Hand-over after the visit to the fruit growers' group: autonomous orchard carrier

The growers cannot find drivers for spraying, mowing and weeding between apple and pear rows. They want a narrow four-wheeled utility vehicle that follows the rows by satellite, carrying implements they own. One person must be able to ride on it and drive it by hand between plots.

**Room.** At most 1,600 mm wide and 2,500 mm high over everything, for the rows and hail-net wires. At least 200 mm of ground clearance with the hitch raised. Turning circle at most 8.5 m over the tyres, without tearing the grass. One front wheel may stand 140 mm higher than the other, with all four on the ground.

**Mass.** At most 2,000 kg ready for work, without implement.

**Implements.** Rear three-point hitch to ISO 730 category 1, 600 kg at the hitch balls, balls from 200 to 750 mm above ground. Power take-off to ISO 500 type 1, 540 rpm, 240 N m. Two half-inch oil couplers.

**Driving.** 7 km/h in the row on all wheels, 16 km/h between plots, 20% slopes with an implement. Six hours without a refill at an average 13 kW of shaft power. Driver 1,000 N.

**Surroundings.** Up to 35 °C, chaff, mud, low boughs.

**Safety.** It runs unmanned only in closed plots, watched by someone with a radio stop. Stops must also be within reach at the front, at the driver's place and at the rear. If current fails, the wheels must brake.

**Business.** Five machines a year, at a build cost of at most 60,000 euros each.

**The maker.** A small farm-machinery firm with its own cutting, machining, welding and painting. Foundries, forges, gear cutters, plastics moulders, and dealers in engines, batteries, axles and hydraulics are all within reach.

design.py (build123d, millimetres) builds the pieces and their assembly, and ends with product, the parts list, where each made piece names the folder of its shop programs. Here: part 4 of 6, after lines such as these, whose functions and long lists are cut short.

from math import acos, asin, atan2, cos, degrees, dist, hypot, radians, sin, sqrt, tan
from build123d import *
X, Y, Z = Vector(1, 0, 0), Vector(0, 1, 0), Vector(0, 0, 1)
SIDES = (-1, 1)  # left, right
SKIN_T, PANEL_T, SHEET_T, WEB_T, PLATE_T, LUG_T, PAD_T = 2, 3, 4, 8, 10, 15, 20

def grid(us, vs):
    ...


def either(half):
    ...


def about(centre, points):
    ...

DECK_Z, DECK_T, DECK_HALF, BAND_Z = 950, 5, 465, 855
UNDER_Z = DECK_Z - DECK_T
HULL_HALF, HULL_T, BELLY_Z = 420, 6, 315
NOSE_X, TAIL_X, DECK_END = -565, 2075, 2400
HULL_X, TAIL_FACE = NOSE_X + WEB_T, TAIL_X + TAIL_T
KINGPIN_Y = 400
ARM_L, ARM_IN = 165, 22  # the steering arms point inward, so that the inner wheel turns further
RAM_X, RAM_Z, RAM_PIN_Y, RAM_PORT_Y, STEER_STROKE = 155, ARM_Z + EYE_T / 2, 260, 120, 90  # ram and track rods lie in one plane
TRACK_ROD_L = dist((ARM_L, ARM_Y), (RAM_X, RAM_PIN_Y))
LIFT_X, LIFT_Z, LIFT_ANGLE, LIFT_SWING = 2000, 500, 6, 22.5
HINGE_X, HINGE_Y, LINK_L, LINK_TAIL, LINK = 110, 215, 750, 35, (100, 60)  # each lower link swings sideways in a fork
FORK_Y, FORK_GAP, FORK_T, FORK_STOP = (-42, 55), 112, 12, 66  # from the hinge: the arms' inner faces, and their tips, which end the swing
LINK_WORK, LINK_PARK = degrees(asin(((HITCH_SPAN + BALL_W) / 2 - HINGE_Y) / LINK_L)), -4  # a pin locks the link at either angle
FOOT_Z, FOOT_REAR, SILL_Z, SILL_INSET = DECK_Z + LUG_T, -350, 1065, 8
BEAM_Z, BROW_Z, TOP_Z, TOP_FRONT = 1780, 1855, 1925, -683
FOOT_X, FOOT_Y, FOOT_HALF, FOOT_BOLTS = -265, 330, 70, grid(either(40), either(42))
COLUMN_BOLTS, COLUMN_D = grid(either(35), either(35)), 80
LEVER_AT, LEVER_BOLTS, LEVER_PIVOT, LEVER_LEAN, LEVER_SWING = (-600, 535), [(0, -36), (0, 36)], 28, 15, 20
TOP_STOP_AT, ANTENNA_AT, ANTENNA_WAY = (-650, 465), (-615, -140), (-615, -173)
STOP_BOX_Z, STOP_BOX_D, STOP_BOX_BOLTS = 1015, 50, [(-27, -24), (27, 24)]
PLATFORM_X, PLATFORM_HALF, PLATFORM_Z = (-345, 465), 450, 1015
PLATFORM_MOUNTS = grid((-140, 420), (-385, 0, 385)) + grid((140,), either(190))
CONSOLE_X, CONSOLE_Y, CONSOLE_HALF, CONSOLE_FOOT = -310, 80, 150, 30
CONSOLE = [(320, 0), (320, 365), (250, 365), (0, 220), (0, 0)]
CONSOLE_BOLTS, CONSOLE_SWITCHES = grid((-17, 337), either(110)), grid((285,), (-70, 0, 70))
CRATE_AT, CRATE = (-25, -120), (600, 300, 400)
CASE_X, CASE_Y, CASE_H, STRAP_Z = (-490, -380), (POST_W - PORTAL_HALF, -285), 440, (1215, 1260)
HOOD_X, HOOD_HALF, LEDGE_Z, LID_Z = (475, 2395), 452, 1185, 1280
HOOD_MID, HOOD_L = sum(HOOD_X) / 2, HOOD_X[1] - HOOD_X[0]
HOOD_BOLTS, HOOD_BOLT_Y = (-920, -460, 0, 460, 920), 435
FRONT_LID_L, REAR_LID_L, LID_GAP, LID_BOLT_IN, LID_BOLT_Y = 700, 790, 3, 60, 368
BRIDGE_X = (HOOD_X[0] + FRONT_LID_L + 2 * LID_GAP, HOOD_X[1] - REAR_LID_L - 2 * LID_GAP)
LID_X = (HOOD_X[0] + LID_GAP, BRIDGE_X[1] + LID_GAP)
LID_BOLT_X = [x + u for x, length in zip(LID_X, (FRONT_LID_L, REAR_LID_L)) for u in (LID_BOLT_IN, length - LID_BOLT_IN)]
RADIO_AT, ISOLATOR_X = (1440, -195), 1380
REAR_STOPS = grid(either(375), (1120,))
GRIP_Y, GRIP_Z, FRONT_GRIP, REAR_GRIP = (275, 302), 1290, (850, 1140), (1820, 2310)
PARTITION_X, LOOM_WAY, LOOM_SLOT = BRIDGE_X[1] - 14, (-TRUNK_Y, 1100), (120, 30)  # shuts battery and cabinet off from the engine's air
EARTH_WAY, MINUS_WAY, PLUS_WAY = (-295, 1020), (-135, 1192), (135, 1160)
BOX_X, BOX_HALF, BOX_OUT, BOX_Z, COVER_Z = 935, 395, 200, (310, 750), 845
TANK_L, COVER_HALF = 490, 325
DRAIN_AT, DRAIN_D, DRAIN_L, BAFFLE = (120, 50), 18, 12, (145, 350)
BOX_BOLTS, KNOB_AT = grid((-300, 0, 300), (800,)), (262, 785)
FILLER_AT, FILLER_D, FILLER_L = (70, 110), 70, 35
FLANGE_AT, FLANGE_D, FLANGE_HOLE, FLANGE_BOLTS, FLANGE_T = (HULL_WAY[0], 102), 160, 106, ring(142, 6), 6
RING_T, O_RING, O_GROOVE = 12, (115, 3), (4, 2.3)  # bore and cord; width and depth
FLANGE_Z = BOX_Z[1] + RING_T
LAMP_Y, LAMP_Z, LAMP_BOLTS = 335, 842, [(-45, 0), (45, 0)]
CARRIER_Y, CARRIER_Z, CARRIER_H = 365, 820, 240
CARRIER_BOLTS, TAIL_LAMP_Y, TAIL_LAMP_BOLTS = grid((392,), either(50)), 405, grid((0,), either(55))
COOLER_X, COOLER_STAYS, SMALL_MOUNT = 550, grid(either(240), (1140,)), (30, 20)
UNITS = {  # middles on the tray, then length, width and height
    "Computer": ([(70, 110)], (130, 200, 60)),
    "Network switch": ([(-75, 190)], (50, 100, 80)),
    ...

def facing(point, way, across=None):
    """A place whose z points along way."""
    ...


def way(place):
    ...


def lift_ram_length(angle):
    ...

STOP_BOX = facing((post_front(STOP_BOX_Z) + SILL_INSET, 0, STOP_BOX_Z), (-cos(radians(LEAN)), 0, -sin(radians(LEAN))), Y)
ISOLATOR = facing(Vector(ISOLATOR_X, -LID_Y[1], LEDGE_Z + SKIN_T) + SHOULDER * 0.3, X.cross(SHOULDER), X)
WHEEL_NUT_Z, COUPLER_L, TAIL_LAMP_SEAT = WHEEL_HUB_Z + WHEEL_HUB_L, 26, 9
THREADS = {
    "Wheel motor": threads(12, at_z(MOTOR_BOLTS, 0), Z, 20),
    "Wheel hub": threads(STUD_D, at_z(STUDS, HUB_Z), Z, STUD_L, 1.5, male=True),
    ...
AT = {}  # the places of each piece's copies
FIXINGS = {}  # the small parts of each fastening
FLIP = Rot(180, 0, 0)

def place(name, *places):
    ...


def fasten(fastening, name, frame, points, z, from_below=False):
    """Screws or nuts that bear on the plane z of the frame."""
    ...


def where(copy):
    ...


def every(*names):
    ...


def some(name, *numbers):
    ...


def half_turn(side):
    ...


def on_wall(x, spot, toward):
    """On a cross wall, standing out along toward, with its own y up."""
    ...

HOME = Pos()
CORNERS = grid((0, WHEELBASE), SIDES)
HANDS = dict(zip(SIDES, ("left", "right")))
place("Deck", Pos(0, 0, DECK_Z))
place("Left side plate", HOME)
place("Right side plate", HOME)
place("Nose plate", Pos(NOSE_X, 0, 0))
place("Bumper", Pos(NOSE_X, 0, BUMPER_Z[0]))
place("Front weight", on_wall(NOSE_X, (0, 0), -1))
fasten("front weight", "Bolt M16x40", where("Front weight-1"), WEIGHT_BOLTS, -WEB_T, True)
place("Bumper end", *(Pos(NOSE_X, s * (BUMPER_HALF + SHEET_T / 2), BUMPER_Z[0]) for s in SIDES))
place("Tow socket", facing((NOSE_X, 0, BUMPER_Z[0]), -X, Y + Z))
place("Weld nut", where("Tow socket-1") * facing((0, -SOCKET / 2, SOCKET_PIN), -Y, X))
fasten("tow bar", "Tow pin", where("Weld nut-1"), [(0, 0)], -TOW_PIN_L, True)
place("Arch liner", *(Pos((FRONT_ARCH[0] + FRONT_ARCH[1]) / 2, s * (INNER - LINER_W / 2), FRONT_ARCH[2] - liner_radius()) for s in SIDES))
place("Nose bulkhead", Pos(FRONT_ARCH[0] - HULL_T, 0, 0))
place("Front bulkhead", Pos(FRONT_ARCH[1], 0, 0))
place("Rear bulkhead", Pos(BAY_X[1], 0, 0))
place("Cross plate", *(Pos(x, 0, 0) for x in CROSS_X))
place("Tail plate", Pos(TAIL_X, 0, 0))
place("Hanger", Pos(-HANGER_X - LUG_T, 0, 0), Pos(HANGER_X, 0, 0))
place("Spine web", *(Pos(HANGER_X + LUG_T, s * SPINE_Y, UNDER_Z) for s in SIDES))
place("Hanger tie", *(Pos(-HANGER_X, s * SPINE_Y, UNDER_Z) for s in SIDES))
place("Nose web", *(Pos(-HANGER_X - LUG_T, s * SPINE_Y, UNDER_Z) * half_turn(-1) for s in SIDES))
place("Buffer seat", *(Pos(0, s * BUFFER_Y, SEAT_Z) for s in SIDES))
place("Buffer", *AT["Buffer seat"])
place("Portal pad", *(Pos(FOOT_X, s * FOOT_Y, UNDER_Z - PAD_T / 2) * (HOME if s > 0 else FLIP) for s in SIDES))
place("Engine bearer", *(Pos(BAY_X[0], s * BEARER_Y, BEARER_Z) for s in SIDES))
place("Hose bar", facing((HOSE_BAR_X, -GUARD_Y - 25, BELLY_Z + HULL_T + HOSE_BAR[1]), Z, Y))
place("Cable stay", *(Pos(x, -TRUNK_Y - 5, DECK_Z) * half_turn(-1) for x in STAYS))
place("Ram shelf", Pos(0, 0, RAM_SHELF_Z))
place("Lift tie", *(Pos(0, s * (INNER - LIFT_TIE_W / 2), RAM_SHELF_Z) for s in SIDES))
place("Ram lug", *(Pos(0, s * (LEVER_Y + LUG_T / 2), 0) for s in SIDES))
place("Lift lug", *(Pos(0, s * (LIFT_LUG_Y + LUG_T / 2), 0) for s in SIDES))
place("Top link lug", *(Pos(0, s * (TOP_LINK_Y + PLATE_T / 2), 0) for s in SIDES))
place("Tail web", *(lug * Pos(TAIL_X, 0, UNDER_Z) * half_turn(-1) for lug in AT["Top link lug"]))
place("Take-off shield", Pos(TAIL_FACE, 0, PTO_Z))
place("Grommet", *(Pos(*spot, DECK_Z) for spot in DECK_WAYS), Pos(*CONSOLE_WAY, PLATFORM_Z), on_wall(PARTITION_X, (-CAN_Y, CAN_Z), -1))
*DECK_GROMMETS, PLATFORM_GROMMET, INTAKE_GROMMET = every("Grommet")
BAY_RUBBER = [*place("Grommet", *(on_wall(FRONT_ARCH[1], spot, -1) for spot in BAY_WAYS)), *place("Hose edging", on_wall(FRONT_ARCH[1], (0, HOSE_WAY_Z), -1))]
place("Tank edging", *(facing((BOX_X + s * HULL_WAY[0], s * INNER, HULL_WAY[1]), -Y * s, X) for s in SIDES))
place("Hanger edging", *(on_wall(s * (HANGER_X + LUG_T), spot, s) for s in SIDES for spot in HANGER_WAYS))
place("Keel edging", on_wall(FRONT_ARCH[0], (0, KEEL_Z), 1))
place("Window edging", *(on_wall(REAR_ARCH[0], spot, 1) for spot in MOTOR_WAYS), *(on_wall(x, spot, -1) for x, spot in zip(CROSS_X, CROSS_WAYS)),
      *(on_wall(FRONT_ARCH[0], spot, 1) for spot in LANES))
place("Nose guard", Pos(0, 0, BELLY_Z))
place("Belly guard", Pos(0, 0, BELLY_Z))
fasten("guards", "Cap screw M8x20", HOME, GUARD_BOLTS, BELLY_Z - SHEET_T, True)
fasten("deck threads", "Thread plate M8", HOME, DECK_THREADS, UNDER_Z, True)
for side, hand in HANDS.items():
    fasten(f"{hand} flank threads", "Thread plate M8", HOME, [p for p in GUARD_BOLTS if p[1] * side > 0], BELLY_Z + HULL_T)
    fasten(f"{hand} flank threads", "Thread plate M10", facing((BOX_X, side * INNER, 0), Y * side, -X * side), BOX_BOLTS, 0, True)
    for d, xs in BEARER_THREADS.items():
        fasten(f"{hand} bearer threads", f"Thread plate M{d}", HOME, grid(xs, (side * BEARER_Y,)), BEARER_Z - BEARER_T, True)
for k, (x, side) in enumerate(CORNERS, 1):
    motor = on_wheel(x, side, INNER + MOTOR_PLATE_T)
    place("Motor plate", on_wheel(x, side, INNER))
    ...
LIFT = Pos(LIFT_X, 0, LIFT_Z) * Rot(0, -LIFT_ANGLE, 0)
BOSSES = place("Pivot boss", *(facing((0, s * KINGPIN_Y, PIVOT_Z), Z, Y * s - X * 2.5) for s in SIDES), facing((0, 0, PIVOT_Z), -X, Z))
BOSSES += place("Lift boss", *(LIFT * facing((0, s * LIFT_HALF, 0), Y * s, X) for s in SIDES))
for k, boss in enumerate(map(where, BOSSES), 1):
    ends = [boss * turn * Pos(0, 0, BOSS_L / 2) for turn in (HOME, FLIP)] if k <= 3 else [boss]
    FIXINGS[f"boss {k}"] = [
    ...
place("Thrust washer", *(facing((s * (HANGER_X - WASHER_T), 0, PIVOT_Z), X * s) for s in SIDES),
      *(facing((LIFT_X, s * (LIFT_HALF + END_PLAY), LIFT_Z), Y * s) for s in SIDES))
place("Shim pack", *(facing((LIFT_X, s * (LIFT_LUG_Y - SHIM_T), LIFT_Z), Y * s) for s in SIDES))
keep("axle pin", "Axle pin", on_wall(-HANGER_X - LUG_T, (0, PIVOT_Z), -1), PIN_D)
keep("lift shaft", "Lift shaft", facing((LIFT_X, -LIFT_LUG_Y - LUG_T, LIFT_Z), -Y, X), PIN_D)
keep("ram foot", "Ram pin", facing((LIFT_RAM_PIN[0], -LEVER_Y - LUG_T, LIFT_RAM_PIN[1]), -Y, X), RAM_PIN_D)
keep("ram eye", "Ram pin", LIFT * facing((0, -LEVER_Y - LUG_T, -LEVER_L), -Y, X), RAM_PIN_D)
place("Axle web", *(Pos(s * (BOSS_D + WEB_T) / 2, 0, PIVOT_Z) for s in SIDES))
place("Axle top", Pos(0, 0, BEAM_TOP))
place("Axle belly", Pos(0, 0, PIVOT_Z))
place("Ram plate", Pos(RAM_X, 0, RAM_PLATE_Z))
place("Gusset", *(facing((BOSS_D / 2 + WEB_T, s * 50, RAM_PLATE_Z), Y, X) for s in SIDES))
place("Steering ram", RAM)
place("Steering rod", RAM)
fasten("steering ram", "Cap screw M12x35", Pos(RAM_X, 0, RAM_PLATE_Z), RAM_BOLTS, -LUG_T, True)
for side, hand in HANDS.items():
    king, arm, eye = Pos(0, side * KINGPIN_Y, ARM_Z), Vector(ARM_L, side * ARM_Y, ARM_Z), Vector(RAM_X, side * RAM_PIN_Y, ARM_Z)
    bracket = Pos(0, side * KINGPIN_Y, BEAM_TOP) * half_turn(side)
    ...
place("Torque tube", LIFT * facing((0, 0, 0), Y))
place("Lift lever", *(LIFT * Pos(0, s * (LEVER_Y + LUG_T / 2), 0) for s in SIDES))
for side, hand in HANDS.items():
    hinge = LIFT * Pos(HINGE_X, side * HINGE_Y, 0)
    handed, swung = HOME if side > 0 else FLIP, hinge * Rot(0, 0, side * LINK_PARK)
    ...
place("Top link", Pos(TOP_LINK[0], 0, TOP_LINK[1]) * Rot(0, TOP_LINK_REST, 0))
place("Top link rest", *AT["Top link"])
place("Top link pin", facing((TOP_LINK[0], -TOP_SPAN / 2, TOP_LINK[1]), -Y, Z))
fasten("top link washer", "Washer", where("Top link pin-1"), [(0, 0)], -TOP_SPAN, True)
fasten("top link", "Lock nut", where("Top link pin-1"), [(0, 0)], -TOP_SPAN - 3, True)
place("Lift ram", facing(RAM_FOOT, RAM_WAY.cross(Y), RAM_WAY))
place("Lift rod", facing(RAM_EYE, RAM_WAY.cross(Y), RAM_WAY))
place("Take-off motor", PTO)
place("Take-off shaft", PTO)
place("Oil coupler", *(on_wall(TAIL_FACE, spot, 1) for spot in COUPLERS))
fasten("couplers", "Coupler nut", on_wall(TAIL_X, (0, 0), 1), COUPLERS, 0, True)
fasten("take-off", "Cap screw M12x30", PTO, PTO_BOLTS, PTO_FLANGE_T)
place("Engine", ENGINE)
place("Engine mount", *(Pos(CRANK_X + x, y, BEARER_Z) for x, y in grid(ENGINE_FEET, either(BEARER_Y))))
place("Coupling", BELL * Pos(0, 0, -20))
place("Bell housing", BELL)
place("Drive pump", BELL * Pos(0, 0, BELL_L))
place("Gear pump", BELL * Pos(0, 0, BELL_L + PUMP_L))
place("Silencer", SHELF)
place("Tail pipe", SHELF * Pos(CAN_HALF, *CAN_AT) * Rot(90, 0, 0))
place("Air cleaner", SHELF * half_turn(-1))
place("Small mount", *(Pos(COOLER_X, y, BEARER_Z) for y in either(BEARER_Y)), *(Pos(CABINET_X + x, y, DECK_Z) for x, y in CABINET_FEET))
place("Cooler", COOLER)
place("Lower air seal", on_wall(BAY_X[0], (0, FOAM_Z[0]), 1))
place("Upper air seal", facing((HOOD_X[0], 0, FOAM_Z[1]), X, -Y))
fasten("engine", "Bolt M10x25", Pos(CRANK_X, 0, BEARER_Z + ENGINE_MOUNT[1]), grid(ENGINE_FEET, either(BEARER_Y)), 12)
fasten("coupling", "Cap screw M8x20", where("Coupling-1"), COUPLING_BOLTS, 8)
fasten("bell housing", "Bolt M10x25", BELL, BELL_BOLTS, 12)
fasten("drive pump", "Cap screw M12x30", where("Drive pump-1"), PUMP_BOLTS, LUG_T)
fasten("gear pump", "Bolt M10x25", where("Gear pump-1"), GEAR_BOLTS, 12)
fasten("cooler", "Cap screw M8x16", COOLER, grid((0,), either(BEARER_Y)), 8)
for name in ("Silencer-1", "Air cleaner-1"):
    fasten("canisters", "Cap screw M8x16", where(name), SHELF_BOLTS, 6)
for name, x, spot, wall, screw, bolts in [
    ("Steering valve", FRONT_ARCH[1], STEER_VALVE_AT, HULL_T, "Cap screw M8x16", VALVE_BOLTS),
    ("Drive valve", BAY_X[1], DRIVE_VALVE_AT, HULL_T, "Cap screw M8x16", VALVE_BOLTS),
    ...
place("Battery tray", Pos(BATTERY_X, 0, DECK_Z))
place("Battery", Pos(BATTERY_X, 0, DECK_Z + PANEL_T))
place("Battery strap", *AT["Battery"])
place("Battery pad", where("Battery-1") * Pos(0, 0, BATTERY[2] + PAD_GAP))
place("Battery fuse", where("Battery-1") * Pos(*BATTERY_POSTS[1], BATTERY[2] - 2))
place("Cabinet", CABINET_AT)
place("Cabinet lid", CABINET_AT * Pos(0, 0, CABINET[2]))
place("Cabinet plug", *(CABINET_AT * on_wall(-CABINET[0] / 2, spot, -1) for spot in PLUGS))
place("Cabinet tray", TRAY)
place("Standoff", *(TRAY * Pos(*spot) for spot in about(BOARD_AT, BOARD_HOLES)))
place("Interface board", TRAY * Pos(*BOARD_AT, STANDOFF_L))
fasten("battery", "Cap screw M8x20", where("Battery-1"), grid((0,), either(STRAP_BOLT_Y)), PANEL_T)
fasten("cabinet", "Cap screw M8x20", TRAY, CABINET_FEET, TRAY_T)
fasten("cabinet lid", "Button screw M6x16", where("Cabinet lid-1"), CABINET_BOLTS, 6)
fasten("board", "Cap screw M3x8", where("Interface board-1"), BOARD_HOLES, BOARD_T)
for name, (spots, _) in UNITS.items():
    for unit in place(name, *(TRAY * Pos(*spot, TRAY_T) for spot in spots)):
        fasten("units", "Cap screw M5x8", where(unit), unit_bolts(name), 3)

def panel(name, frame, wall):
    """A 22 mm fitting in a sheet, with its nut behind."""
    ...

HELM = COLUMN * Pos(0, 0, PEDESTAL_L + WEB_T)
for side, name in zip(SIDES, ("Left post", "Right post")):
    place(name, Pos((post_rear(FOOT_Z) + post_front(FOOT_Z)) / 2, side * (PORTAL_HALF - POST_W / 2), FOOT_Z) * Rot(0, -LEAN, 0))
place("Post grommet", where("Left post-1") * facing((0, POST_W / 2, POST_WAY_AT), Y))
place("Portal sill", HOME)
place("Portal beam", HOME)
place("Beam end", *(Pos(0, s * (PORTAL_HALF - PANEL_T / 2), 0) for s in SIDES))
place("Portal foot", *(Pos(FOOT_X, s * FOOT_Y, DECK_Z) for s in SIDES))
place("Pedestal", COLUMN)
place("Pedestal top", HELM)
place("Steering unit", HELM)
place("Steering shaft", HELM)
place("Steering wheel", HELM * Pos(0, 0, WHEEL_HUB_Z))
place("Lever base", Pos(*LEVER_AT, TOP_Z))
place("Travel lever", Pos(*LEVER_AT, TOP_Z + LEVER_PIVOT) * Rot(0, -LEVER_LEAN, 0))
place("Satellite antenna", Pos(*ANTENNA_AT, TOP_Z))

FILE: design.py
place("Stop box", STOP_BOX)
place("Stop button", STOP_BOX * Pos(0, 0, STOP_BOX_D))
panel("Stop button", Pos(*TOP_STOP_AT, TOP_Z), PANEL_T)
fasten("steering unit", "Cap screw M8x20", HELM, COLUMN_BOLTS, PLATE_T)
fasten("steering wheel", "Lock nut", HELM, [(0, 0)], WHEEL_NUT_Z)
fasten("beam nuts", "Clinch nut", where("Lever base-1"), LEVER_BOLTS, -PANEL_T, True)
fasten("travel lever", "Button screw M6x12", where("Lever base-1"), LEVER_BOLTS, 5)
fasten("antenna", "Antenna bolt", where("Satellite antenna-1"), [(0, 0)], -PANEL_T, True)
fasten("stop box", "Cap screw M4x10", STOP_BOX, STOP_BOX_BOLTS, 6)
for foot in AT["Portal foot"]:
    fasten("portal", "Bolt M16x40", foot, FOOT_BOLTS, LUG_T)

# Platform, console and test equipment
DESK = Pos(CONSOLE_X, CONSOLE_Y, PLATFORM_Z)
place("Platform", Pos(0, 0, PLATFORM_Z))
place("Platform mount", *(Pos(*spot, DECK_Z) for spot in PLATFORM_MOUNTS))
place("Console", DESK)
place("Console back", DESK)
place("Console cheek", *(DESK * Pos(0, s * (CONSOLE_HALF - SKIN_T / 2), 0) for s in SIDES))
place("Crate", Pos(*CRATE_AT, PLATFORM_Z))
place("Test case", Pos(CASE_X[0], CASE_Y[0], SILL_Z))
place("Strap", HOME)
for name, spot in zip(("Key switch", "Mode switch", "Reset button"), CONSOLE_SWITCHES):
    panel(name, DESK * Pos(*spot, CONSOLE[1][1]), SKIN_T)
fasten("platform", "Button screw M8x16", HOME, PLATFORM_MOUNTS, PLATFORM_Z)
fasten("platform nuts", "Clinch nut", DESK, CONSOLE_BOLTS, -SHEET_T, True)
fasten("console", "Button screw M6x12", DESK, CONSOLE_BOLTS, SKIN_T)

# Housing
HOOD_SPOTS, LID_SPOTS = about((HOOD_MID, 0), grid(HOOD_BOLTS, either(HOOD_BOLT_Y))), grid(LID_BOLT_X, either(LID_BOLT_Y))
place("Left housing side", Pos(HOOD_MID, 0, 0))
place("Right housing side", Pos(HOOD_MID, 0, 0))
place("Housing front", Pos(HOOD_X[0] - PANEL_T, 0, 0))
place("Housing rear", Pos(HOOD_X[1], 0, 0))
place("Housing bridge", Pos(BRIDGE_X[0], 0, 0))
place("Front lid", Pos(LID_X[0], 0, 0))
place("Rear lid", Pos(LID_X[1], 0, 0))
for name, ends in (("Front grip", FRONT_GRIP), ("Rear grip", REAR_GRIP)):
    place(name, *(Pos(sum(ends) / 2, 0, 0) * half_turn(s) for s in SIDES))
place("Partition", Pos(PARTITION_X, 0, 0))
PARTITION_RUBBER = [INTAKE_GROMMET, *place("Loom edging", facing((PARTITION_X, *LOOM_WAY), -X, Z)),
                    *place("Post grommet", *(on_wall(PARTITION_X, spot, -1) for spot in (EARTH_WAY, MINUS_WAY, PLUS_WAY)))]
panel("Radio antenna", Pos(*RADIO_AT, LID_Z), SKIN_T)
panel("Battery isolator", ISOLATOR, SKIN_T)
for spot in REAR_STOPS:
    panel("Stop button", on_wall(HOOD_X[1] + SKIN_T, spot, 1), SKIN_T)
for side, hand in HANDS.items():
    fasten(f"{hand} nuts", "Clinch nut", HOME, [p for p in HOOD_SPOTS if p[1] * side > 0], DECK_Z + SKIN_T)
    fasten(f"{hand} nuts", "Clinch nut", HOME, [p for p in LID_SPOTS if p[1] * side > 0], LEDGE_Z - SKIN_T, True)
fasten("housing", "Button screw M6x12", HOME, HOOD_SPOTS, UNDER_Z, True)
fasten("lids", "Button screw M6x10", HOME, LID_SPOTS, LEDGE_Z + SKIN_T)
fasten("cooler stays", "Button screw M8x16", on_wall(HOOD_X[0], (0, 0), -1), COOLER_STAYS, PANEL_T)

# Side boxes and lamps
FLANGES = dict(zip(SIDES, ("Fuel flange", "Oil flange")))
for side, hand in HANDS.items():
    box = Pos(BOX_X, side * HULL_HALF, 0) * half_turn(side)
    flange, neck = box * Pos(*FLANGE_AT, FLANGE_Z), box * Pos(*FILLER_AT, BOX_Z[1])
    place("Box back", box)
    place("Box floor", box * Pos(0, 0, BOX_Z[0]))
    place("Tank wrap", box * Pos(BOX_HALF - TANK_L / 2, 0, BOX_Z[0] + PANEL_T))
    place("Locker wrap", box * Pos(0, 0, BOX_Z[0] + PANEL_T))
    place("Tank baffle", box * Pos(FLANGE_AT[0] + 4, SHEET_T, BOX_Z[0] + PANEL_T))
    place("Drain boss", box * Pos(*DRAIN_AT, BOX_Z[0]) * FLIP)
    fasten("drains", "Drain plug", box, [DRAIN_AT], BOX_Z[0] - DRAIN_L, True)
    place("Box top", box * Pos(0, 0, BOX_Z[1]))
    place("Knob tab", box * Pos(KNOB_AT[0], BOX_OUT - SKIN_T, BOX_Z[1]))
    place("Filler neck", neck)
    place("Filler cap", neck * Pos(0, 0, FILLER_L))
    place("Tank ring", flange * Pos(0, 0, -RING_T))
    place("Tank seal", flange * Pos(0, 0, O_GROOVE[1] / 2))
    place(FLANGES[side], flange)
    place("Box cover", box)
    place("Cover cheek", box * Pos(0, BOX_OUT, 0))
    place("Cover knob", box * facing((KNOB_AT[0], BOX_OUT, KNOB_AT[1]), Y))
    fasten(f"{hand} flange", "Button screw M6x16", flange, FLANGE_BOLTS, FLANGE_T)
    fasten("side boxes", "Bolt M10x20", box * facing((0, 0, 0), Y, -X), BOX_BOLTS, SHEET_T)

    lamp, tail = facing((NOSE_X, side * LAMP_Y, LAMP_Z), -X, Y * side), on_wall(DECK_END, (side * TAIL_LAMP_Y, CARRIER_Z), 1)
    place("Headlamp", lamp)
    place("Indicator lens", lamp)
    place("Headlamp lens", lamp * Pos(-28, 0, 100))
    place("Lamp carrier", Pos(0, 0, CARRIER_Z) * (HOME if side > 0 else FLIP))
    place("Tail lamp", tail)
    fasten(f"{hand} lamp", "Cap screw M8x25", lamp, LAMP_BOLTS, -WEB_T, True)
    fasten("lamp carriers", "Cap screw M8x16", on_wall(TAIL_FACE, (0, CARRIER_Z), 1), [(side * y, z) for y, z in CARRIER_BOLTS], PANEL_T)
    fasten(f"{hand} carrier nuts", "Clinch nut", tail, TAIL_LAMP_BOLTS, -PANEL_T, True)
    fasten("tail lamps", "Button screw M6x16", tail, TAIL_LAMP_BOLTS, TAIL_LAMP_SEAT)


# ---------------------------------------------------------------- materials and purchases

GREEN, GREY, RED, BLACK, ZINC = "#2fc457 paint", "#6b6c6b paint", "#e0484a paint", "#1d1e20 paint", "zinc steel"
S355, S235, DC01, QUENCHED = "structural steel S355", "mild steel S235", "steel DC01", "alloy steel 42CrMo4"
WHEEL_MOTOR = "radial piston wheel motor 300 cm3 350 bar with taper roller bearings, seals, case drain, spring brake of 1500 N m and pulse pickup"
STEERING_RAM = "hydraulic steering cylinder 63/36 x 180 with through rod and clevis ends"
TAKE_OFF = "orbital take-off motor 80 cm3 250 bar with taper bearings and 35 mm six-spline shaft"
HAND_UNIT = "hydrostatic steering unit 80 cm3 with short column"


def made(material, finish, *names):
    return {name: {"folder": name.lower().replace(" ", "_").replace("-", "_"), "material": material, "finish": finish} for name in names}


def bought(what, material, **parts):
    """The parts of one bought unit, each with its finish and grams."""
    named = {name.replace("__", "-").replace("_", " "): part for name, part in parts.items()}
    return {name: {"bought": what, "material": material, "finish": finish, "grams": grams, **({"threads": THREADS[name]} if name in THREADS else {})}
            for name, (finish, grams) in named.items()}


PIECES = {
    **made(S355, GREEN, "Deck", "Left side plate", "Right side plate", "Nose plate", "Nose bulkhead", "Front bulkhead", "Rear bulkhead", "Cross plate",
           "Tail plate", "Hanger", "Spine web", "Hanger tie", "Nose web", "Tail web", "Buffer seat", "Portal pad", "Engine bearer", "Motor plate", "Ram shelf",
           "Ram lug", "Lift lug", "Top link lug", "Tow socket", "Pivot boss", "Axle web", "Axle top", "Axle belly", "Ram plate", "Gusset",
           "Knuckle top", "Lift arm", "Lift lever", "Torque tube", "Lift tie", "Thread plate M8", "Thread plate M10",
           "Lift boss", "Fork plate", "Lower link", "Link sleeve", "Link cap", "Top link rest", "Front weight"),
    **made(S235, GREEN, "Bumper", "Bumper end", "Arch liner", "Take-off shield", "Nose guard", "Belly guard", "Hose bar", "Cable stay"),
    **made(S235, GREY, "Left post", "Right post", "Portal sill", "Portal foot", "Portal beam", "Beam end", "Pedestal", "Pedestal top", "Platform",
           "Tank wrap", "Locker wrap", "Box back", "Box floor", "Box top", "Tank ring", "Knob tab"),
    **made(S235, "steel", "Tank baffle"),
    **made(S235, "#4a4d52 paint", "Lamp carrier"),
    **made(DC01, GREY, "Box cover", "Cover cheek"),
    **made(DC01, "#7d8085 paint", "Left housing side", "Right housing side", "Housing front", "Housing rear", "Housing bridge", "Partition"),
    **made(DC01, RED, "Front lid", "Rear lid", "Front grip", "Rear grip"),
    **made(DC01, BLACK, "Console", "Console back", "Console cheek"),
    **made(S235, ZINC, "Keeper plate", "Sensor bracket", "Battery tray", "Battery strap", "Cabinet tray"),
    **made(QUENCHED, "blackened steel", "Kingpin"),
    **made("hardened shaft steel", "blackened steel", "Axle pin", "Lift shaft", "Ram pin", "Link pin"),
    **made("stainless steel 304", "stainless steel", "Tail pipe", "Kingpin cap"),
    **made("FR4", "green plastic", "Interface board"),
    **bought("wheel with lugged tyre 27x10.50-15", "rubber NR", Tyre=("#3a332e rubber", 22000)),
    **bought("wheel with lugged tyre 27x10.50-15", S235, Rim=("#d4d0ce paint", 14000)),
    **bought("flanged wheel nut M18x1.5", "steel C45", Wheel_nut=(ZINC, 50)),
    **bought(WHEEL_MOTOR, "ductile iron", Wheel_motor=("#26282a paint", 29000)),
    **bought(WHEEL_MOTOR, QUENCHED, Wheel_hub=("#5d605f paint", 11000)),
    **bought("flanged bronze bush 60x65x70x60 ISO 4379 F with grease hole and grooves", "phosphor bronze", Bush=("bronze", 265)),
    **bought("lip seal 60x70x7 NBR", "rubber NBR", Lip_seal=("black rubber", 14)),
    **bought("bronze thrust washer 60x90x5", "phosphor bronze", Thrust_washer=("bronze", 155)),
    **bought("steel shim rings 60x90, a pack of 0.5 and 1 mm leaves", DC01, Shim_pack=(ZINC, 80)),
    **bought("sealed kingpin thrust bearing 60x90x18", "bearing steel 100Cr6", Thrust_ring=("steel", 210)),
    **bought("grease nipple M6 DIN 71412", "free-cutting steel 11SMnPb30", Grease_nipple=(ZINC, 3)),
    **bought("rubber grommet 70", "rubber NBR", Grommet=("black rubber", 15)),
    **bought("rubber grommet 30", "rubber NBR", Post_grommet=("black rubber", 6)),
    **bought("rubber edge trim, closed to 130x70", "rubber NBR", Tank_edging=("black rubber", 24)),
    **bought("rubber edge trim, closed to 120x30", "rubber NBR", Loom_edging=("black rubber", 12)),
    **bought("rubber edge trim, closed to 120x80", "rubber NBR", Hanger_edging=("black rubber", 30)),
    **bought("self-adhesive foam strip 20x30", "foam", Lower_air_seal=("black foam", 60)),
    **bought("self-adhesive foam strip 20x55", "foam", Upper_air_seal=("black foam", 100)),
    **bought("self-adhesive rubber strip 40x5", "rubber NBR", Battery_pad=("black rubber", 70)),
    **bought("rubber edge trim, closed to 260x90", "rubber NBR", Keel_edging=("black rubber", 40)),
    **bought("rubber edge trim, closed to 210x40", "rubber NBR", Hose_edging=("black rubber", 28)),
    **bought("rubber edge trim, closed to 130x120", "rubber NBR", Window_edging=("black rubber", 28)),
    **bought("rubber buffer 70x36 with stud M10", "rubber NR", Buffer=("black rubber", 240)),
    **bought("captive rubber-metal engine mount 70x45 M10 with snubbing cap", "rubber NR", Engine_mount=("black rubber", 650)),
    **bought("rubber-metal mount 30x20 M8", "rubber NR", Small_mount=("black rubber", 45)),
    **bought("rubber-metal mount 40x60 M8", "rubber NR", Platform_mount=("black rubber", 130)),
    **bought(STEERING_RAM, S355, Steering_ram=(BLACK, 6500)),
    **bought(STEERING_RAM, QUENCHED, Steering_rod=("chrome", 5200)),
    **bought("track rod with two sealed spherical bearings 20", "steel C45", Track_rod=(ZINC, 600)),
    **bought("shoulder screw ISO 7379 20x45 M16", QUENCHED, Shoulder_screw=("blackened steel", 220)),
    **bought("two-channel Hall angle sensor M12x1 12 V", "stainless steel 304", Angle_sensor=("#d8d8b0 paint", 40)),
    **bought("hydraulic cylinder 63/36 x 152 with load-holding valve and position sensor", S355, Lift_ram=(BLACK, 9000), Lift_rod=("chrome", 4200)),
    **bought("weld-on lower link ball end, category 1", S355, Ball_end=(GREEN, 1350)),
    **bought("top link, category 1, adjustable from 390 to 560", "steel C45", Top_link=(BLACK, 2400)),
    **bought("top link bolt 19x66 M16, category 1", "steel C45", Top_link_pin=(ZINC, 260)),
    **bought("shouldered hitch bolt 19x71 M16", "steel C45", Tow_pin=(ZINC, 260)),
    **bought("hitch pin 19x136", "steel C45", Lock_pin=(ZINC, 440)),
    **bought("spring clip 4 mm DIN 11024", "spring steel", Spring_clip=(ZINC, 16)),
    **bought("weld nut M16 DIN 929", S235, Weld_nut=(GREEN, 30)),
    **bought(TAKE_OFF, "ductile iron", Take__off_motor=(BLACK, 13000)),
    **bought(TAKE_OFF, QUENCHED, Take__off_shaft=("steel", 1000)),
    **bought("push-fit oil coupler half inch ISO 7241-A", "free-cutting steel 11SMnPb30", Oil_coupler=(ZINC, 300)),
    **bought("diesel engine 1.5 l 26 kW 3000 rpm, water-cooled, with fan, starter, glow plugs, 60 A alternator, speed actuator, fuel solenoid, lift pump, "
             "fuel filter with water separator, and senders for oil pressure, coolant temperature and speed", "cast iron", Engine=("#3c4a5c paint", 135000)),
    **bought("flexible flywheel coupling with 13-tooth spline", "PA6-GF30", Coupling=("black plastic", 1500)),
    **bought("bell housing for an SAE B pump", "aluminium A356", Bell_housing=("aluminium", 3800)),
    **bought("closed-loop axial piston pump 28 cm3 with charge pump, reliefs of 300 bar and 12 V swash control", "ductile iron", Drive_pump=(BLACK, 23000)),
    **bought("tandem gear pump 8 + 16 cm3 SAE A with inlet elbow", "aluminium A356", Gear_pump=("aluminium", 5700)),
    **bought("exhaust silencer 140x300 with insulating jacket and box foot", "stainless steel 304", Silencer=("stainless steel", 4500)),
    **bought("dry air cleaner 130x300 with foot", "PP", Air_cleaner=("black plastic", 1600)),
    **bought("combined water and oil cooler with pull-out chaff screen and rubber-bushed stays", "aluminium 3003-H14", Cooler=("#2b2d30 paint", 15000)),
    **bought("steering valve block 12 V: proportional spool, spring-closed blocking valve, relief of 140 bar", "steel C45", Steering_valve=(ZINC, 8500)),
    **bought("drive valve block 12 V: flow divider, two-speed, leak oil gallery, and a brake valve that its spring opens to tank", "steel C45", Drive_valve=(ZINC, 8200)),
    **bought("implement valve block 12 V: lift, take-off and couplers, reliefs of 180 and 230 bar", "steel C45", Implement_valve=(ZINC, 9000)),
    **bought("sealed CAN valve controller 12 V, 8 inputs, 12 outputs of 3 A", "aluminium A380", Valve_controller=("aluminium", 900)),
    **bought("spin-on hydraulic oil filter 10 micron with head", "aluminium A380", Oil_filter=("#e8e8e4 paint", 1600)),
    **bought("sealed CAN input and output module 12 V, 10 ports", "PBT-GF30", Front_module=("#e07a1f plastic", 380)),
    **bought("disc horn 12 V 3 A", DC01, Horn=(BLACK, 300)),
    **bought("lead-acid starter battery 12 V 90 Ah L5", "PP", Battery=("black plastic", 22000)),
    **bought("battery terminal clamp with fuses of 250 A and 60 A", "PA6-GF30", Battery_fuse=("#b02020 plastic", 260)),
    **bought("steel enclosure 400x600x190 IP66", DC01, Cabinet=("#d6d6d2 paint", 9500)),
    **bought("lid with gasket for enclosure 400x600", DC01, Cabinet_lid=("#d6d6d2 paint", 3000)),
    **bought("keyed bulkhead plug and socket M25 IP67", "PA6-GF30", Cabinet_plug=("black plastic", 70)),
    **bought("fanless navigation computer 12 V 30 W", "aluminium 6063-T6", Computer=("#3a3d42 paint", 1800)),
    **bought("Ethernet switch 12 V 4 W, 5 ports", "aluminium 6063-T6", Network_switch=("#31598f paint", 350)),
    **bought("buffered DC converter 12 V 8 A", "aluminium 6063-T6", Converter=("aluminium", 600)),
    **bought("fuse and relay box 12 V 60 A, 12 ways, with ignition relay", "PA6-GF30", Fuse_box=("black plastic", 400)),
    **bought("two-channel safety relay 12 V for stop and hold-to-run circuits, with contacts of 8 A", "PA6", Safety_relay=("yellow plastic", 300)),
    **bought("two-pole DC contactor 12 V 40 A with mirror contact and coil diode", "PA6-GF30", Contactor=("#8a8d90 plastic", 280)),
    **bought("inertial measuring unit 12 V CAN", "aluminium 6061-T6", Inertial_unit=("#e07a1f paint", 80)),
    **bought("radio receiver 12 V 2 W for corrections and remote stop", "aluminium 6063-T6", Radio_receiver=("aluminium", 180)),
    **bought("headlamp with indicator 12 V 55 W", "PC",
             Headlamp=("#202326 plastic", 700), Headlamp_lens=("#e8ecf0 plastic", 200), Indicator_lens=("#f0a020 plastic", 60)),
    **bought("LED tail lamp 12 V 3 W", "PC", Tail_lamp=("#9a8a8e plastic", 200)),
    **bought("stop button enclosure IP67", "PC", Stop_box=("#f0d040 plastic", 130)),
    **bought("emergency stop button 22 mm, two break contacts", "PA6", Stop_button=("#c0281e plastic", 70)),
    **bought("key switch 22 mm: off, run, start", "PA6", Key_switch=("black plastic", 70)),
    **bought("selector switch 22 mm, hand or automatic", "PA6", Mode_switch=("black plastic", 50)),
    **bought("push button 22 mm with warning lamp 12 V", "PA6", Reset_button=("blue plastic", 40)),
    **bought("battery isolator switch 12 V 250 A", "PA6-GF30", Battery_isolator=("#d0d4dc plastic", 150)),
    **bought("radio antenna for corrections and remote stop", "ASA", Radio_antenna=("#f0eee0 plastic", 90)),
    **bought("panel nut M22x1.5", "PA6-GF30", Panel_nut=("black plastic", 4)),
    **bought("RTK satellite receiver with antenna 12 V 5 W", "ASA", Satellite_antenna=("white plastic", 1300)),
    **bought("hexagon bolt 5/8-11 UNC x 7/8", "stainless steel 304", Antenna_bolt=("stainless steel", 70)),
    **bought(HAND_UNIT, "ductile iron", Steering_unit=("#4c4e52 paint", 4600)),
    **bought(HAND_UNIT, "steel C45", Steering_shaft=("steel", 500)),
    **bought("steering wheel 360 with spinner knob", "PP", Steering_wheel=("#1d1e22 plastic", 1400)),
    **bought("friction-held travel lever with Hall sensor 12 V and a spring-returned two-channel hold-to-run trigger", "PA6-GF30",
             Lever_base=("#1d1e22 plastic", 250), Travel_lever=("#1d1e22 plastic", 150)),
    **bought("weld-on filler neck 70 with vented bayonet cap", S235, Filler_neck=(GREY, 170), Filler_cap=(ZINC, 140)),
    **bought("tank flange 160 with suction and return pipes of bore 8 and level sender", "aluminium A356", Fuel_flange=("aluminium", 650)),
    **bought("tank flange 160 with suction, return and leak oil pipes of bore 38, 25 and 12, and level and temperature sender", "aluminium A356",
             Oil_flange=("aluminium", 1400)),
    **bought("weld-on drain boss M18x1.5", S235, Drain_boss=(GREY, 50)),
    **bought("magnetic drain plug M18x1.5 with captive seal", "steel C45", Drain_plug=(ZINC, 50)),
    **bought("star knob 58 with stud M8", "PA6-GF30", Cover_knob=("#2a2c28 plastic", 50)),
    **bought("Euro crate 600x400x300", "PP", Crate=("#1a5cc0 plastic", 2600)),
    **bought("case of test equipment 12 V", "ABS", Test_case=("#f4eeda plastic", 5000)),
    **bought("lashing strap 45 mm, polyester webbing", "fabric", Strap=("#eaa050 fabric", 150)),
    **bought("neodymium disc magnet 6x3 N42, magnetised across its diameter", "magnet NdFeB", Magnet=("chrome", 0.6)),
    "Clinch nut": {"bought": "CLINCH M6"},
    "Standoff": {"bought": "STANDOFF M3x15"},
    "Lock nut": {"bought": "ISO7040 M16"},
    "Washer": {"bought": "ISO7089 M16"},
    "Sensor nut": {"bought": "ISO4035 M12x1"},
    "Coupler nut": {"bought": "ISO4035 M20x1.5"},
    "Tank seal": {"bought": "ORING 115x3", "material": "rubber NBR"},
    **{name: {"bought": f"{standard} {name.split()[-1]}"} for name in AT
       for start, standard in (("Cap screw M", "ISO4762"), ("Bolt M", "ISO4017"), ("Button screw M", "ISO7380")) if name.startswith(start)},
}
PIECES["Crate"]["prop"] = True
PIECES["Spring clip"]["flexible"] = True

# ---------------------------------------------------------------- what moves, what holds, and the order of assembly

def fixings(*fastenings):
    return [copy for fastening in fastenings for copy in FIXINGS[fastening]]


def liners(*bosses):
    """What is fitted to those pivot bosses."""
    return fixings(*(f"boss {k}" for k in bosses))


def joined(how, firsts, seconds):
    return [[a, b, how] for a in firsts for b in seconds]


def paired(how, firsts, seconds):
    return [[a, b, how] for a, b in zip(firsts, seconds)]


def kingpin_angle(stroke):
    """How far the right knuckle turns when the steering rod moves so far to the right."""
    across = RAM_PIN_Y + stroke - KINGPIN_Y
    reach, arm = hypot(RAM_X, across), hypot(ARM_L, ARM_IN)
    return degrees(atan2(across, RAM_X) + acos((arm**2 + reach**2 - TRACK_ROD_L**2) / (2 * arm * reach)) + atan2(ARM_IN, ARM_L))


def meets(ahead, aside, half_width):
    """The angle at which the side of a swinging bar meets an edge that lies so far from its pivot."""
    return degrees(atan2(aside, ahead) - asin(half_width / hypot(ahead, aside)))


def track_pins(*numbers):
    return [copy for name in ("Shoulder screw", "Washer", "Lock nut") for copy in some(name, *numbers)]


WHEELS = ("front left wheel", "front right wheel", "rear left wheel", "rear right wheel")
BODIES = {
    "chassis": ["Deck-1"],
    "front axle": every("Axle web", "Axle top", "Axle belly", "Ram plate", "Steering ram", "Sensor bracket", "Angle sensor", "Sensor nut")
    + some("Pivot boss", 1, 2, 3) + liners(1, 2, 3) + some("Gusset", 1, 2) + some("Thrust ring", 2, 4) + fixings("steering ram", "sensor brackets"),
    "steering rod": every("Steering rod") + track_pins(1, 3),
    **{f"{hand} track rod": some("Track rod", k) for k, hand in enumerate(HANDS.values(), 1)},
    **{f"{hand} knuckle": [f"{name}-{k}" for name in ("Knuckle top", "Motor plate", "Wheel motor", "Kingpin", "Kingpin cap", "Magnet")]
       + some("Gusset", 2 * k + 1, 2 * k + 2) + some("Thrust ring", 2 * k - 1) + track_pins(2 * k) + fixings(f"motor {k}", f"{hand} kingpin", f"{hand} cap")
       for k, hand in enumerate(HANDS.values(), 1)},
    **{wheel: [f"{name}-{k}" for name in ("Wheel hub", "Rim", "Tyre")] + fixings(f"wheel {k}") for k, wheel in enumerate(WHEELS, 1)},
    "lift frame": every("Torque tube", "Lift lever", "Lift arm", "Lift boss", "Fork plate", "Link pin") + liners(4, 5)
    + ["Ram pin-2"] + some("Keeper plate", 4, 5, 6) + fixings("ram eye", "left link", "right link"),
    **{f"{hand} {body}": [f"{name}-{k}" for name in names] for k, hand in enumerate(HANDS.values(), 1)
       for body, names in (("lower link", ("Lower link", "Link sleeve", "Link cap", "Ball end")), ("lock pin", ("Lock pin",)), ("clip", ("Spring clip",)))},
    "top link": ["Top link-1"],
    "lift ram": ["Lift ram-1"],
    "lift rod": ["Lift rod-1"],
    "take-off shaft": ["Take-off shaft-1"],
    "steering wheel": ["Steering shaft-1", "Steering wheel-1"] + fixings("steering wheel"),
    "travel lever": ["Travel lever-1"],
}

FLANKS, HOOD_SIDES, POSTS = (every(f"Left {name}", f"Right {name}") for name in ("side plate", "housing side", "post"))

CROSS_WALLS = every("Nose bulkhead", "Front bulkhead", "Rear bulkhead", "Cross plate", "Tail plate", "Hanger", "Nose plate")
JOINS = [
    # hull: MAG fillet welds
    *joined("weld", ["Deck-1"], FLANKS + CROSS_WALLS + every("Spine web", "Hanger tie", "Nose web", "Tail web", "Portal pad", "Top link lug", "Cable stay")),
    *joined("weld", FLANKS, CROSS_WALLS + every("Hose bar", "Ram shelf")),
    *paired("weld", 2 * FLANKS, every("Arch liner", "Portal pad")),
    *joined("weld", ["Nose bulkhead-1"], every("Portal pad")),
    *joined("weld", ["Deck-1"], fixings("deck threads")),
    *(join for hand, flank, bearer in zip(HANDS.values(), FLANKS, every("Engine bearer"))
      for join in joined("weld", [flank], fixings(f"{hand} flank threads")) + joined("weld", [bearer], fixings(f"{hand} bearer threads"))),
    *joined("weld", ["Nose plate-1"], every("Bumper", "Tow socket")),
    *joined("weld", ["Bumper-1"], every("Bumper end")),
    ["Tow socket-1", "Weld nut-1", "weld"],
    *joined("weld", every("Hanger"), every("Buffer seat", "Hanger tie")),
    *joined("weld", ["Hanger-1", "Nose bulkhead-1"], every("Nose web")),
    *joined("weld", ["Hanger-2", "Front bulkhead-1"], every("Spine web")),
    *joined("weld", ["Front bulkhead-1", "Rear bulkhead-1"], every("Engine bearer")),
    *joined("weld", ["Rear bulkhead-1", "Cross plate-1"], every("Ram shelf", "Ram lug")),
    *joined("weld", ["Ram shelf-1"], every("Ram lug")),
    *joined("weld", every("Cross plate"), some("Motor plate", 3, 4) + every("Lift tie")),
    *joined("weld", ["Cross plate-2", "Tail plate-1"], every("Lift lug", "Tail web")),
    *joined("weld", ["Tail plate-1"], every("Top link lug", "Take-off shield")),
    *joined("weld", ["Top link rest-1"], every("Top link lug")),
    # front axle, knuckles and lift frame: MAG fillet welds
    *joined("weld", every("Axle web"), ["Axle top-1", "Axle belly-1", "Pivot boss-3"]),
    *joined("weld", ["Axle top-1", "Axle belly-1"], some("Pivot boss", 1, 2)),
    *joined("weld", ["Axle web-2", "Ram plate-1"], some("Gusset", 1, 2)),
    ["Axle web-2", "Ram plate-1", "weld"],
    *paired("weld", every("Knuckle top"), every("Motor plate")),
    *(join for k in (1, 2) for join in joined("weld", [f"Knuckle top-{k}", f"Motor plate-{k}"], some("Gusset", 2 * k + 1, 2 * k + 2))),
    *joined("weld", ["Torque tube-1"], every("Lift lever", "Lift arm", "Lift boss")),
    *(join for fork in ((1, 2), (3, 4)) for join in joined("weld", some("Lift arm", *fork), some("Fork plate", *fork))),
    *(join for name in ("Link sleeve", "Link cap") for join in paired("weld", every("Lower link"), every(name))),
    *paired("weld", every("Link cap"), every("Ball end")),
    *(join for k, boss in enumerate(BOSSES, 1) for join in joined("press", [boss], liners(k)[:-1])),
    *paired("glue", every("Magnet"), every("Kingpin cap")),
    # portal: MAG welds
    *joined("weld", POSTS, ["Portal sill-1", "Portal beam-1"]),
    *joined("weld", ["Portal sill-1"], every("Portal foot")),
    *joined("weld", ["Portal beam-1"], every("Beam end", "Pedestal")),
    ["Pedestal-1", "Pedestal top-1", "weld"],
    # sheet work: TIG welds
    *joined("weld", ["Console-1", "Console back-1"], every("Console cheek")),
    ["Console-1", "Console back-1", "weld"],
    *joined("weld", HOOD_SIDES, every("Housing front", "Housing rear", "Housing bridge", "Partition")),
    ["Housing bridge-1", "Partition-1", "weld"],
    *(join for end in ("Front", "Rear") for join in joined("weld", every(f"{end} lid"), every(f"{end} grip"))),
    *(join for name in ("Tank wrap", "Locker wrap", "Tank baffle") for other in ("Box back", "Box floor") for join in paired("weld", every(name), every(other))),
    *(join for name in ("Box top", "Locker wrap") for join in paired("weld", every("Tank wrap"), every(name))),
    *paired("weld", every("Box floor"), every("Drain boss")),
    *(join for name in ("Box floor", "Box top") for join in paired("weld", every("Box back"), every(name))),
    *(join for name in ("Knob tab", "Filler neck", "Tank ring") for join in paired("weld", every("Box top"), every(name))),
    *paired("weld", every("Box cover"), every("Cover cheek")),
    ["Silencer-1", "Tail pipe-1", "weld"],
    *joined("press", HOOD_SIDES[:1], fixings("left nuts")),
    *joined("press", HOOD_SIDES[1:], fixings("right nuts")),
    *joined("press", ["Portal beam-1"], fixings("beam nuts")),
    *joined("press", ["Platform-1"], fixings("platform nuts")),
    *(join for hand, carrier in zip(HANDS.values(), every("Lamp carrier")) for join in joined("press", [carrier], fixings(f"{hand} carrier nuts"))),
    *joined("press", ["Cabinet tray-1"], every("Standoff")),
    ["Battery fuse-1", "Battery-1", "clamp"],
    *paired("glue", every("Lower air seal", "Upper air seal", "Battery pad"), every("Front bulkhead", "Housing front", "Battery strap")),
    *joined("glue", DECK_GROMMETS, ["Deck-1"]), *joined("glue", PARTITION_RUBBER, ["Partition-1"]), *joined("glue", BAY_RUBBER, ["Front bulkhead-1"]),
    *paired("glue", [PLATFORM_GROMMET, "Post grommet-1", *every("Tank edging")], every("Platform", "Left post") + FLANKS),
    *paired("glue", every("Keel edging", "Hanger edging"), every("Nose bulkhead") + some("Hanger", 1, 1, 2, 2)),
    *paired("glue", every("Window edging"), 2 * every("Rear bulkhead") + every("Cross plate") + 2 * every("Nose bulkhead")),
    *joined("tie", ["Strap-1"], ["Test case-1", "Left post-1"]),
    ["Test case-1", "Portal sill-1", "rests"],
    ["Crate-1", "Platform-1", "rests"],
]


def put(names, towards=None, travel=300):
    names = [names] if isinstance(names, str) else names
    return [{"put": names, **({"from": [round(v, 5) for v in towards], "travel": travel} if towards else {})}]


def thread_in(names, *moves):
    """Copies that go round corners; the moves lead from their place outward."""
    return [{"put": names, "path": [list(move) for move in moves]}]


def both(names, towards, travel=300):
    """A left and a right copy, which come from opposite sides."""
    return put(names[0], -towards, travel) + put(names[1], towards, travel)


def along_axis(names, travel=60, sense=1):
    """Copies that go in along their own z, one step for each direction."""
    ways = {}
    for name in names:
        ways.setdefault(tuple(round(sense * v, 5) + 0 for v in way(where(name))), []).append(name)
    return [step for towards, alike in ways.items() for step in put(alike, Vector(towards), travel)]


def screws(*fastenings):
    return [step for fastening in fastenings for step in along_axis(FIXINGS[fastening])]


def group(name, *steps):
    return [{"group": name, "steps": [step for some_steps in steps for step in some_steps]}]


def fitting(name):
    return along_axis([name], 80) + screws(name)


def line_bosses(*bosses):
    return [step for name in ("Bush", "Lip seal", "Grease nipple") for step in along_axis([c for c in liners(*bosses) if c.startswith(name)], 80)]


def keeper(fastening, pin, k, travel):
    frame = Plane(where(pin))
    return put(pin, frame.z_dir, travel) + put(f"Keeper plate-{k}", frame.y_dir, 12) + screws(fastening)


def knuckle_steps(k, side):
    hand = HANDS[side]
    return group(
        f"{hand} knuckle", put(f"Motor plate-{k}"), put(f"Knuckle top-{k}", Z, 60), put(some("Gusset", 2 * k + 1, 2 * k + 2), -Y * side, 120),
        put(f"Kingpin-{k}", Z, 60), screws(f"{hand} kingpin"), put(f"Thrust ring-{2 * k - 1}", Z, 220), put(f"Thrust ring-{2 * k}", Z, 220),
        put([f"Wheel motor-{k}", f"Wheel hub-{k}"], Y * side, 220), screws(f"motor {k}"))


def with_nuts(name, fastening):
    """A piece gets its thread plates or clinch nuts on the bench; it then goes in as @name."""
    return group(name, put(name), screws(fastening))


def sensor_steps(k):
    return group(f"sensor {k}", put(f"Sensor bracket-{k}"), put(f"Angle sensor-{k}", Z, 60), along_axis(some("Sensor nut", 2 * k - 1, 2 * k)))


def link_steps(k, hand):
    frame = Plane(where(f"Link sleeve-{k}"))
    return (group(f"{hand} link", put(f"Lower link-{k}"), put(f"Link sleeve-{k}", frame.z_dir, 130), put(f"Link cap-{k}", frame.x_dir), put(f"Ball end-{k}", frame.x_dir))
            + put(f"@{hand} link", frame.x_dir, 500) + keeper(f"{hand} link", f"Link pin-{k}", 4 + k, 150)
            + put(f"Lock pin-{k}", frame.z_dir, 170) + put(f"Spring clip-{k}", frame.x_dir, 50))


def box_steps(k, side):
    """The tank is welded all round and tested before the locker goes on."""
    hand = HANDS[side]
    return group(
        f"{hand} box", put(f"Box back-{k}"), put(f"Box floor-{k}", Y * side), put(f"Drain boss-{k}", -Z), put(f"Tank baffle-{k}", Y * side),
        put(f"Tank wrap-{k}", Y * side), put(f"Box top-{k}", Z), put([f"Knob tab-{k}", f"Tank ring-{k}"], Z), put([f"Filler neck-{k}", f"Filler cap-{k}"], Z),
        put(f"Locker wrap-{k}", Y * side), put(f"Tank seal-{k}", Z), put(f"{FLANGES[side]}-1", Z, 550), screws(f"{hand} flange"),
    ) + put(f"@{hand} box", Y * side) + group(f"{hand} cover", put(f"Box cover-{k}"), put(f"Cover cheek-{k}", Y * side))


ORDER = [
    # The hull is welded up from the deck, lying on its back. Bored lugs are set on a dummy pin, and the rear motor plates are bolted to a dummy axle
    # that holds their toe and camber until the seams are cold. Each weldment is painted before bushes and units go in.
    # Screws without a lock nut get medium thread locker.
    *put("Deck-1"), *screws("deck threads"), *put(every("Hanger", "Nose bulkhead", "Front bulkhead", "Rear bulkhead", "Cross plate", "Tail plate"), -Z, 200),
    *put("Ram shelf-1", -Z, 350),
    *(step for hand, bearer in zip(HANDS.values(), every("Engine bearer")) for step in with_nuts(bearer, f"{hand} bearer threads") + put(f"@{bearer}", -Z, 700)),
    *put(every("Portal pad", "Buffer seat", "Spine web", "Hanger tie", "Nose web", "Tail web", "Ram lug", "Lift tie", "Lift lug", "Top link lug"), -Z, 700),
    *group("left flank", put(FLANKS[0]), screws("left flank threads"), put("Hose bar-1", Z, 100)), *put("@left flank", -Z, 750),
    *with_nuts(FLANKS[1], "right flank threads"), *put(f"@{FLANKS[1]}", -Z, 750),
    *put(every("Cable stay"), Z, 60), *put(every("Arch liner"), -Z, 650), *both(some("Motor plate", 3, 4), Y, 100),
    *put("Nose plate-1", -X), *group("socket", put("Tow socket-1"), along_axis(["Weld nut-1"])), *put("@socket", -X), *put("Bumper-1", -X),
    *both(every("Bumper end"), Y, 100), *put("Take-off shield-1", X, 400), *put("Top link rest-1", X, 100),
    *put(every("Buffer"), -Z, 60), *along_axis(DECK_GROMMETS + BAY_RUBBER + every("Tank edging", "Keel edging", "Hanger edging") + some("Window edging", 1, 2, 5, 6), 30),
    *thread_in(["Window edging-3"], -X * 30, Z * 500), *thread_in(["Window edging-4"], -X * 120, -Z * 600),
    # front axle
    *knuckle_steps(1, -1), *knuckle_steps(2, 1), *sensor_steps(1), *sensor_steps(2),
    *group("front axle", put("Axle web-1"), put(["Axle top-1", "Axle belly-1"], X, 100), put("Pivot boss-3", X, 200), put("Axle web-2", X, 100),
           both(some("Pivot boss", 1, 2), Y, 100), put("Ram plate-1", X), put(some("Gusset", 1, 2), X, 200), line_bosses(1, 2, 3),
           put(["Steering ram-1", "Steering rod-1"], Z, 250), screws("steering ram"), put(["@left knuckle", "@right knuckle"], -Z, 300),
           put(every("Kingpin cap"), Z, 40), put(every("Magnet"), Z, 40), screws("left cap", "right cap"),
           put(["@sensor 1", "@sensor 2"], Z, 80), screws("sensor brackets"),
           put(every("Track rod"), X, 100), put(every("Shoulder screw"), Z, 250), screws("track rod washers", "track rods")),
    *put("Steering valve-1", -X, 100), *screws("Steering valve"), *thread_in(["Front module-1"], -X * 20, Y * 200, -Z * 500), *screws("Front module"),
    *thread_in(["Horn-1"], -X * 20, -Z * 500), *screws("Horn"),
    *put("@front axle", -Z, 600), *put(some("Thrust washer", 1, 2), -Y, 600), *keeper("axle pin", "Axle pin-1", 1, 240),
    # rear motors, lift and take-off
    *put("Drive valve-1", -X, 100), *screws("Drive valve"),
    *(step for side, name in zip(SIDES, every("Oil filter")) for step in thread_in([name], -X * 40, -Y * side * 200, Z * 400)),
    *thread_in(fixings("Oil filter")[:2], X * 60, Y * 150, Z * 400), *thread_in(fixings("Oil filter")[2:], X * 60, -Y * 150, Z * 400),
    *thread_in(["Implement valve-1"], -X * 40, Y * 200, Z * 400), *thread_in(fixings("Implement valve"), X * 60, Y * 200, -Z * 700),
    *thread_in(["Valve controller-1"], -X * 60, Y * 200, -Z * 700), *screws("Valve controller"),
    *put(["Wheel motor-3", "Wheel hub-3"], -Y, 220), *put(["Wheel motor-4", "Wheel hub-4"], Y, 220), *along_axis(fixings("motor 3", "motor 4"), 200),
    *put(every("Oil coupler"), X, 350), *thread_in(fixings("couplers"), -X * 40, -Z * 600),
    # the lift's bosses are welded in last, on a mandrel through both seats
    *group("lift frame", put("Torque tube-1"), both(every("Lift lever"), Y, 300), both(some("Lift arm", 1, 3), Y, 200),
           put(every("Fork plate"), Plane(LIFT).x_dir), both(some("Lift arm", 2, 4), Y, 80), both(every("Lift boss"), Y, 120), line_bosses(4, 5),
           link_steps(1, "left"), link_steps(2, "right")),
    *put("@lift frame", -Z, 500), *put(some("Thrust washer", 3, 4), -Z, 350), *put(every("Shim pack"), -Z, 350), *keeper("lift shaft", "Lift shaft-1", 2, 900),
    *put(["Lift ram-1", "Lift rod-1"], -Z, 250), *keeper("ram foot", "Ram pin-1", 3, 150), *keeper("ram eye", "Ram pin-2", 4, 150),
    *put(["Take-off motor-1", "Take-off shaft-1"], X, 500), *screws("take-off"),
    # power pack
    *put(every("Engine mount", "Small mount"), Z, 400),
    *group("exhaust", put("Silencer-1"), put("Tail pipe-1", X, 60)),
    *group("power pack", put("Engine-1"), put("Coupling-1", X, 100), screws("coupling"), put("Bell housing-1", X, 100), screws("bell housing"),
           put("Drive pump-1", X, 100), screws("drive pump"), put("Gear pump-1", X, 60), screws("gear pump")),
    *thread_in(["Lower air seal-1"], X * 12, Z * 400), *put("Cooler-1", Z, 650), *thread_in(fixings("cooler"), Z * 60, X * 150, Z * 500),
    *thread_in(["@power pack"], X * 14, Z * 750), *screws("engine"), *put(["@exhaust", "Air cleaner-1"], Z, 750), *screws("canisters"),
    # electrics
    *put("Battery tray-1", Z), *put("Battery-1", Z), *group("strap", put("Battery strap-1"), put("Battery pad-1", -Z)), *put("@strap", Z),
    *screws("battery"), *put("Battery fuse-1", Z),
    *group("tray", put("Cabinet tray-1"), put(every("Standoff"), -Z, 30), put(every("Interface board", *UNITS), Z, 120), screws("board", "units")),
    *put("Cabinet-1", Z), *put(every("Cabinet plug"), -X, 40), *put("@tray", Z), *screws("cabinet"), *put("Cabinet lid-1", Z), *screws("cabinet lid"),
    # housing
    *(step for hand, name in zip(HANDS.values(), HOOD_SIDES) for step in with_nuts(name, f"{hand} nuts")),
    *group("housing", put("Housing bridge-1"), put("Partition-1", -Z), both([f"@{name}" for name in HOOD_SIDES], Y), put("Housing front-1", -X),
           put("Housing rear-1", X), along_axis(PARTITION_RUBBER, 30),
           *(fitting(name) for name in ("Radio antenna-1", "Battery isolator-1", "Stop button-3", "Stop button-4"))),
    *thread_in(["@housing"], Z * 8, Y * 55, Z * 400), *screws("housing", "cooler stays"), *put("Upper air seal-1", Z, 400),
    *put("Top link-1", X), *put("Top link pin-1", -Y, 100), *screws("top link washer", "top link"),
    # portal, platform and lamps
    *with_nuts("Portal beam-1", "beam nuts"),
    *group("portal", put("Portal sill-1"), put(every("Portal foot"), -Z), both(POSTS, Y), put("@Portal beam-1", Z), both(every("Beam end"), Y),
           put("Pedestal-1", Z), put("Pedestal top-1", Z), thread_in(["Post grommet-1"], Y * 30, -Z * 200),
           put(["Steering unit-1", "Steering shaft-1"], way(HELM), 200), screws("steering unit"),
           put(["Lever base-1", "Travel lever-1"], Z), screws("travel lever"), fitting("Stop button-2"), put("Satellite antenna-1", Z), screws("antenna"),
           put("Steering wheel-1", way(HELM), 100), screws("steering wheel"), along_axis(["Stop box-1"]), screws("stop box"), along_axis(["Stop button-1"])),
    *put("@portal", Z), *screws("portal"),
    *group("console", put("Console-1"), put("Console back-1", X), both(every("Console cheek"), Y), *(fitting(name) for name in every("Key switch", "Mode switch", "Reset button"))),
    *put(every("Platform mount"), Z, 40), *with_nuts("Platform-1", "platform nuts"), *put("@Platform-1", Z),
    *along_axis([PLATFORM_GROMMET], 30), *screws("platform"),
    *put("@console", Z), *screws("console"),
    *(step for k in (1, 2) for step in put([f"{name}-{k}" for name in ("Headlamp", "Headlamp lens", "Indicator lens")], -X)),
    *(step for side, hand in HANDS.items() for step in thread_in(fixings(f"{hand} lamp"), X * 40, -Y * side * 250, -Z * 600)),
    *(step for hand, name in zip(HANDS.values(), every("Lamp carrier")) for step in with_nuts(name, f"{hand} carrier nuts") + put(f"@{name}", X, 400)),
    *screws("lamp carriers"), *put(every("Tail lamp"), X), *screws("tail lamps"),
    *put("Front weight-1", -X), *thread_in(fixings("front weight"), X * 45, -Z * 600), *along_axis(fixings("tow bar"), 90),
    # side boxes, guards, lids, wheels and test equipment
    *box_steps(1, -1), *box_steps(2, 1), *screws("side boxes", "drains"), *both(["@left cover", "@right cover"], Y), *along_axis(every("Cover knob")),
    *put(every("Nose guard", "Belly guard"), -Z, 100), *screws("guards"),
    *(step for end in ("Front", "Rear") for step in group(f"{end} lid", put(f"{end} lid-1"), put(every(f"{end} grip"), Z))),
    *put(["@Front lid", "@Rear lid"], Z), *screws("lids"),
    *(step for k, (_, side) in enumerate(CORNERS, 1) for step in put([f"Rim-{k}", f"Tyre-{k}"], Y * side, 350) + screws(f"wheel {k}")),
    *put("Crate-1", Z, 500), *put("Test case-1", -X, 300), {"put": ["Strap-1"], "in_place": "tied"},
]


def joint(name, kind, on, moves, at, axis, span=None, **words):
    return {"name": name, "type": kind, "on": on, "moves": moves, "at": list(at), "axis": list(axis), **({"range": [round(v, 2) for v in span]} if span else {}), **words}


LOCK = (kingpin_angle(-STEER_STROKE), kingpin_angle(STEER_STROKE))
LIFT_STROKE = [lift_ram_length(angle) - lift_ram_length(LIFT_ANGLE) for angle in either(LIFT_SWING)]
LINK_SWING = [s * meets(FORK_STOP, abs(y), LINK[1] / 2) - LINK_PARK for s, y in zip(SIDES, FORK_Y)]  # the balls open 100 beyond their span
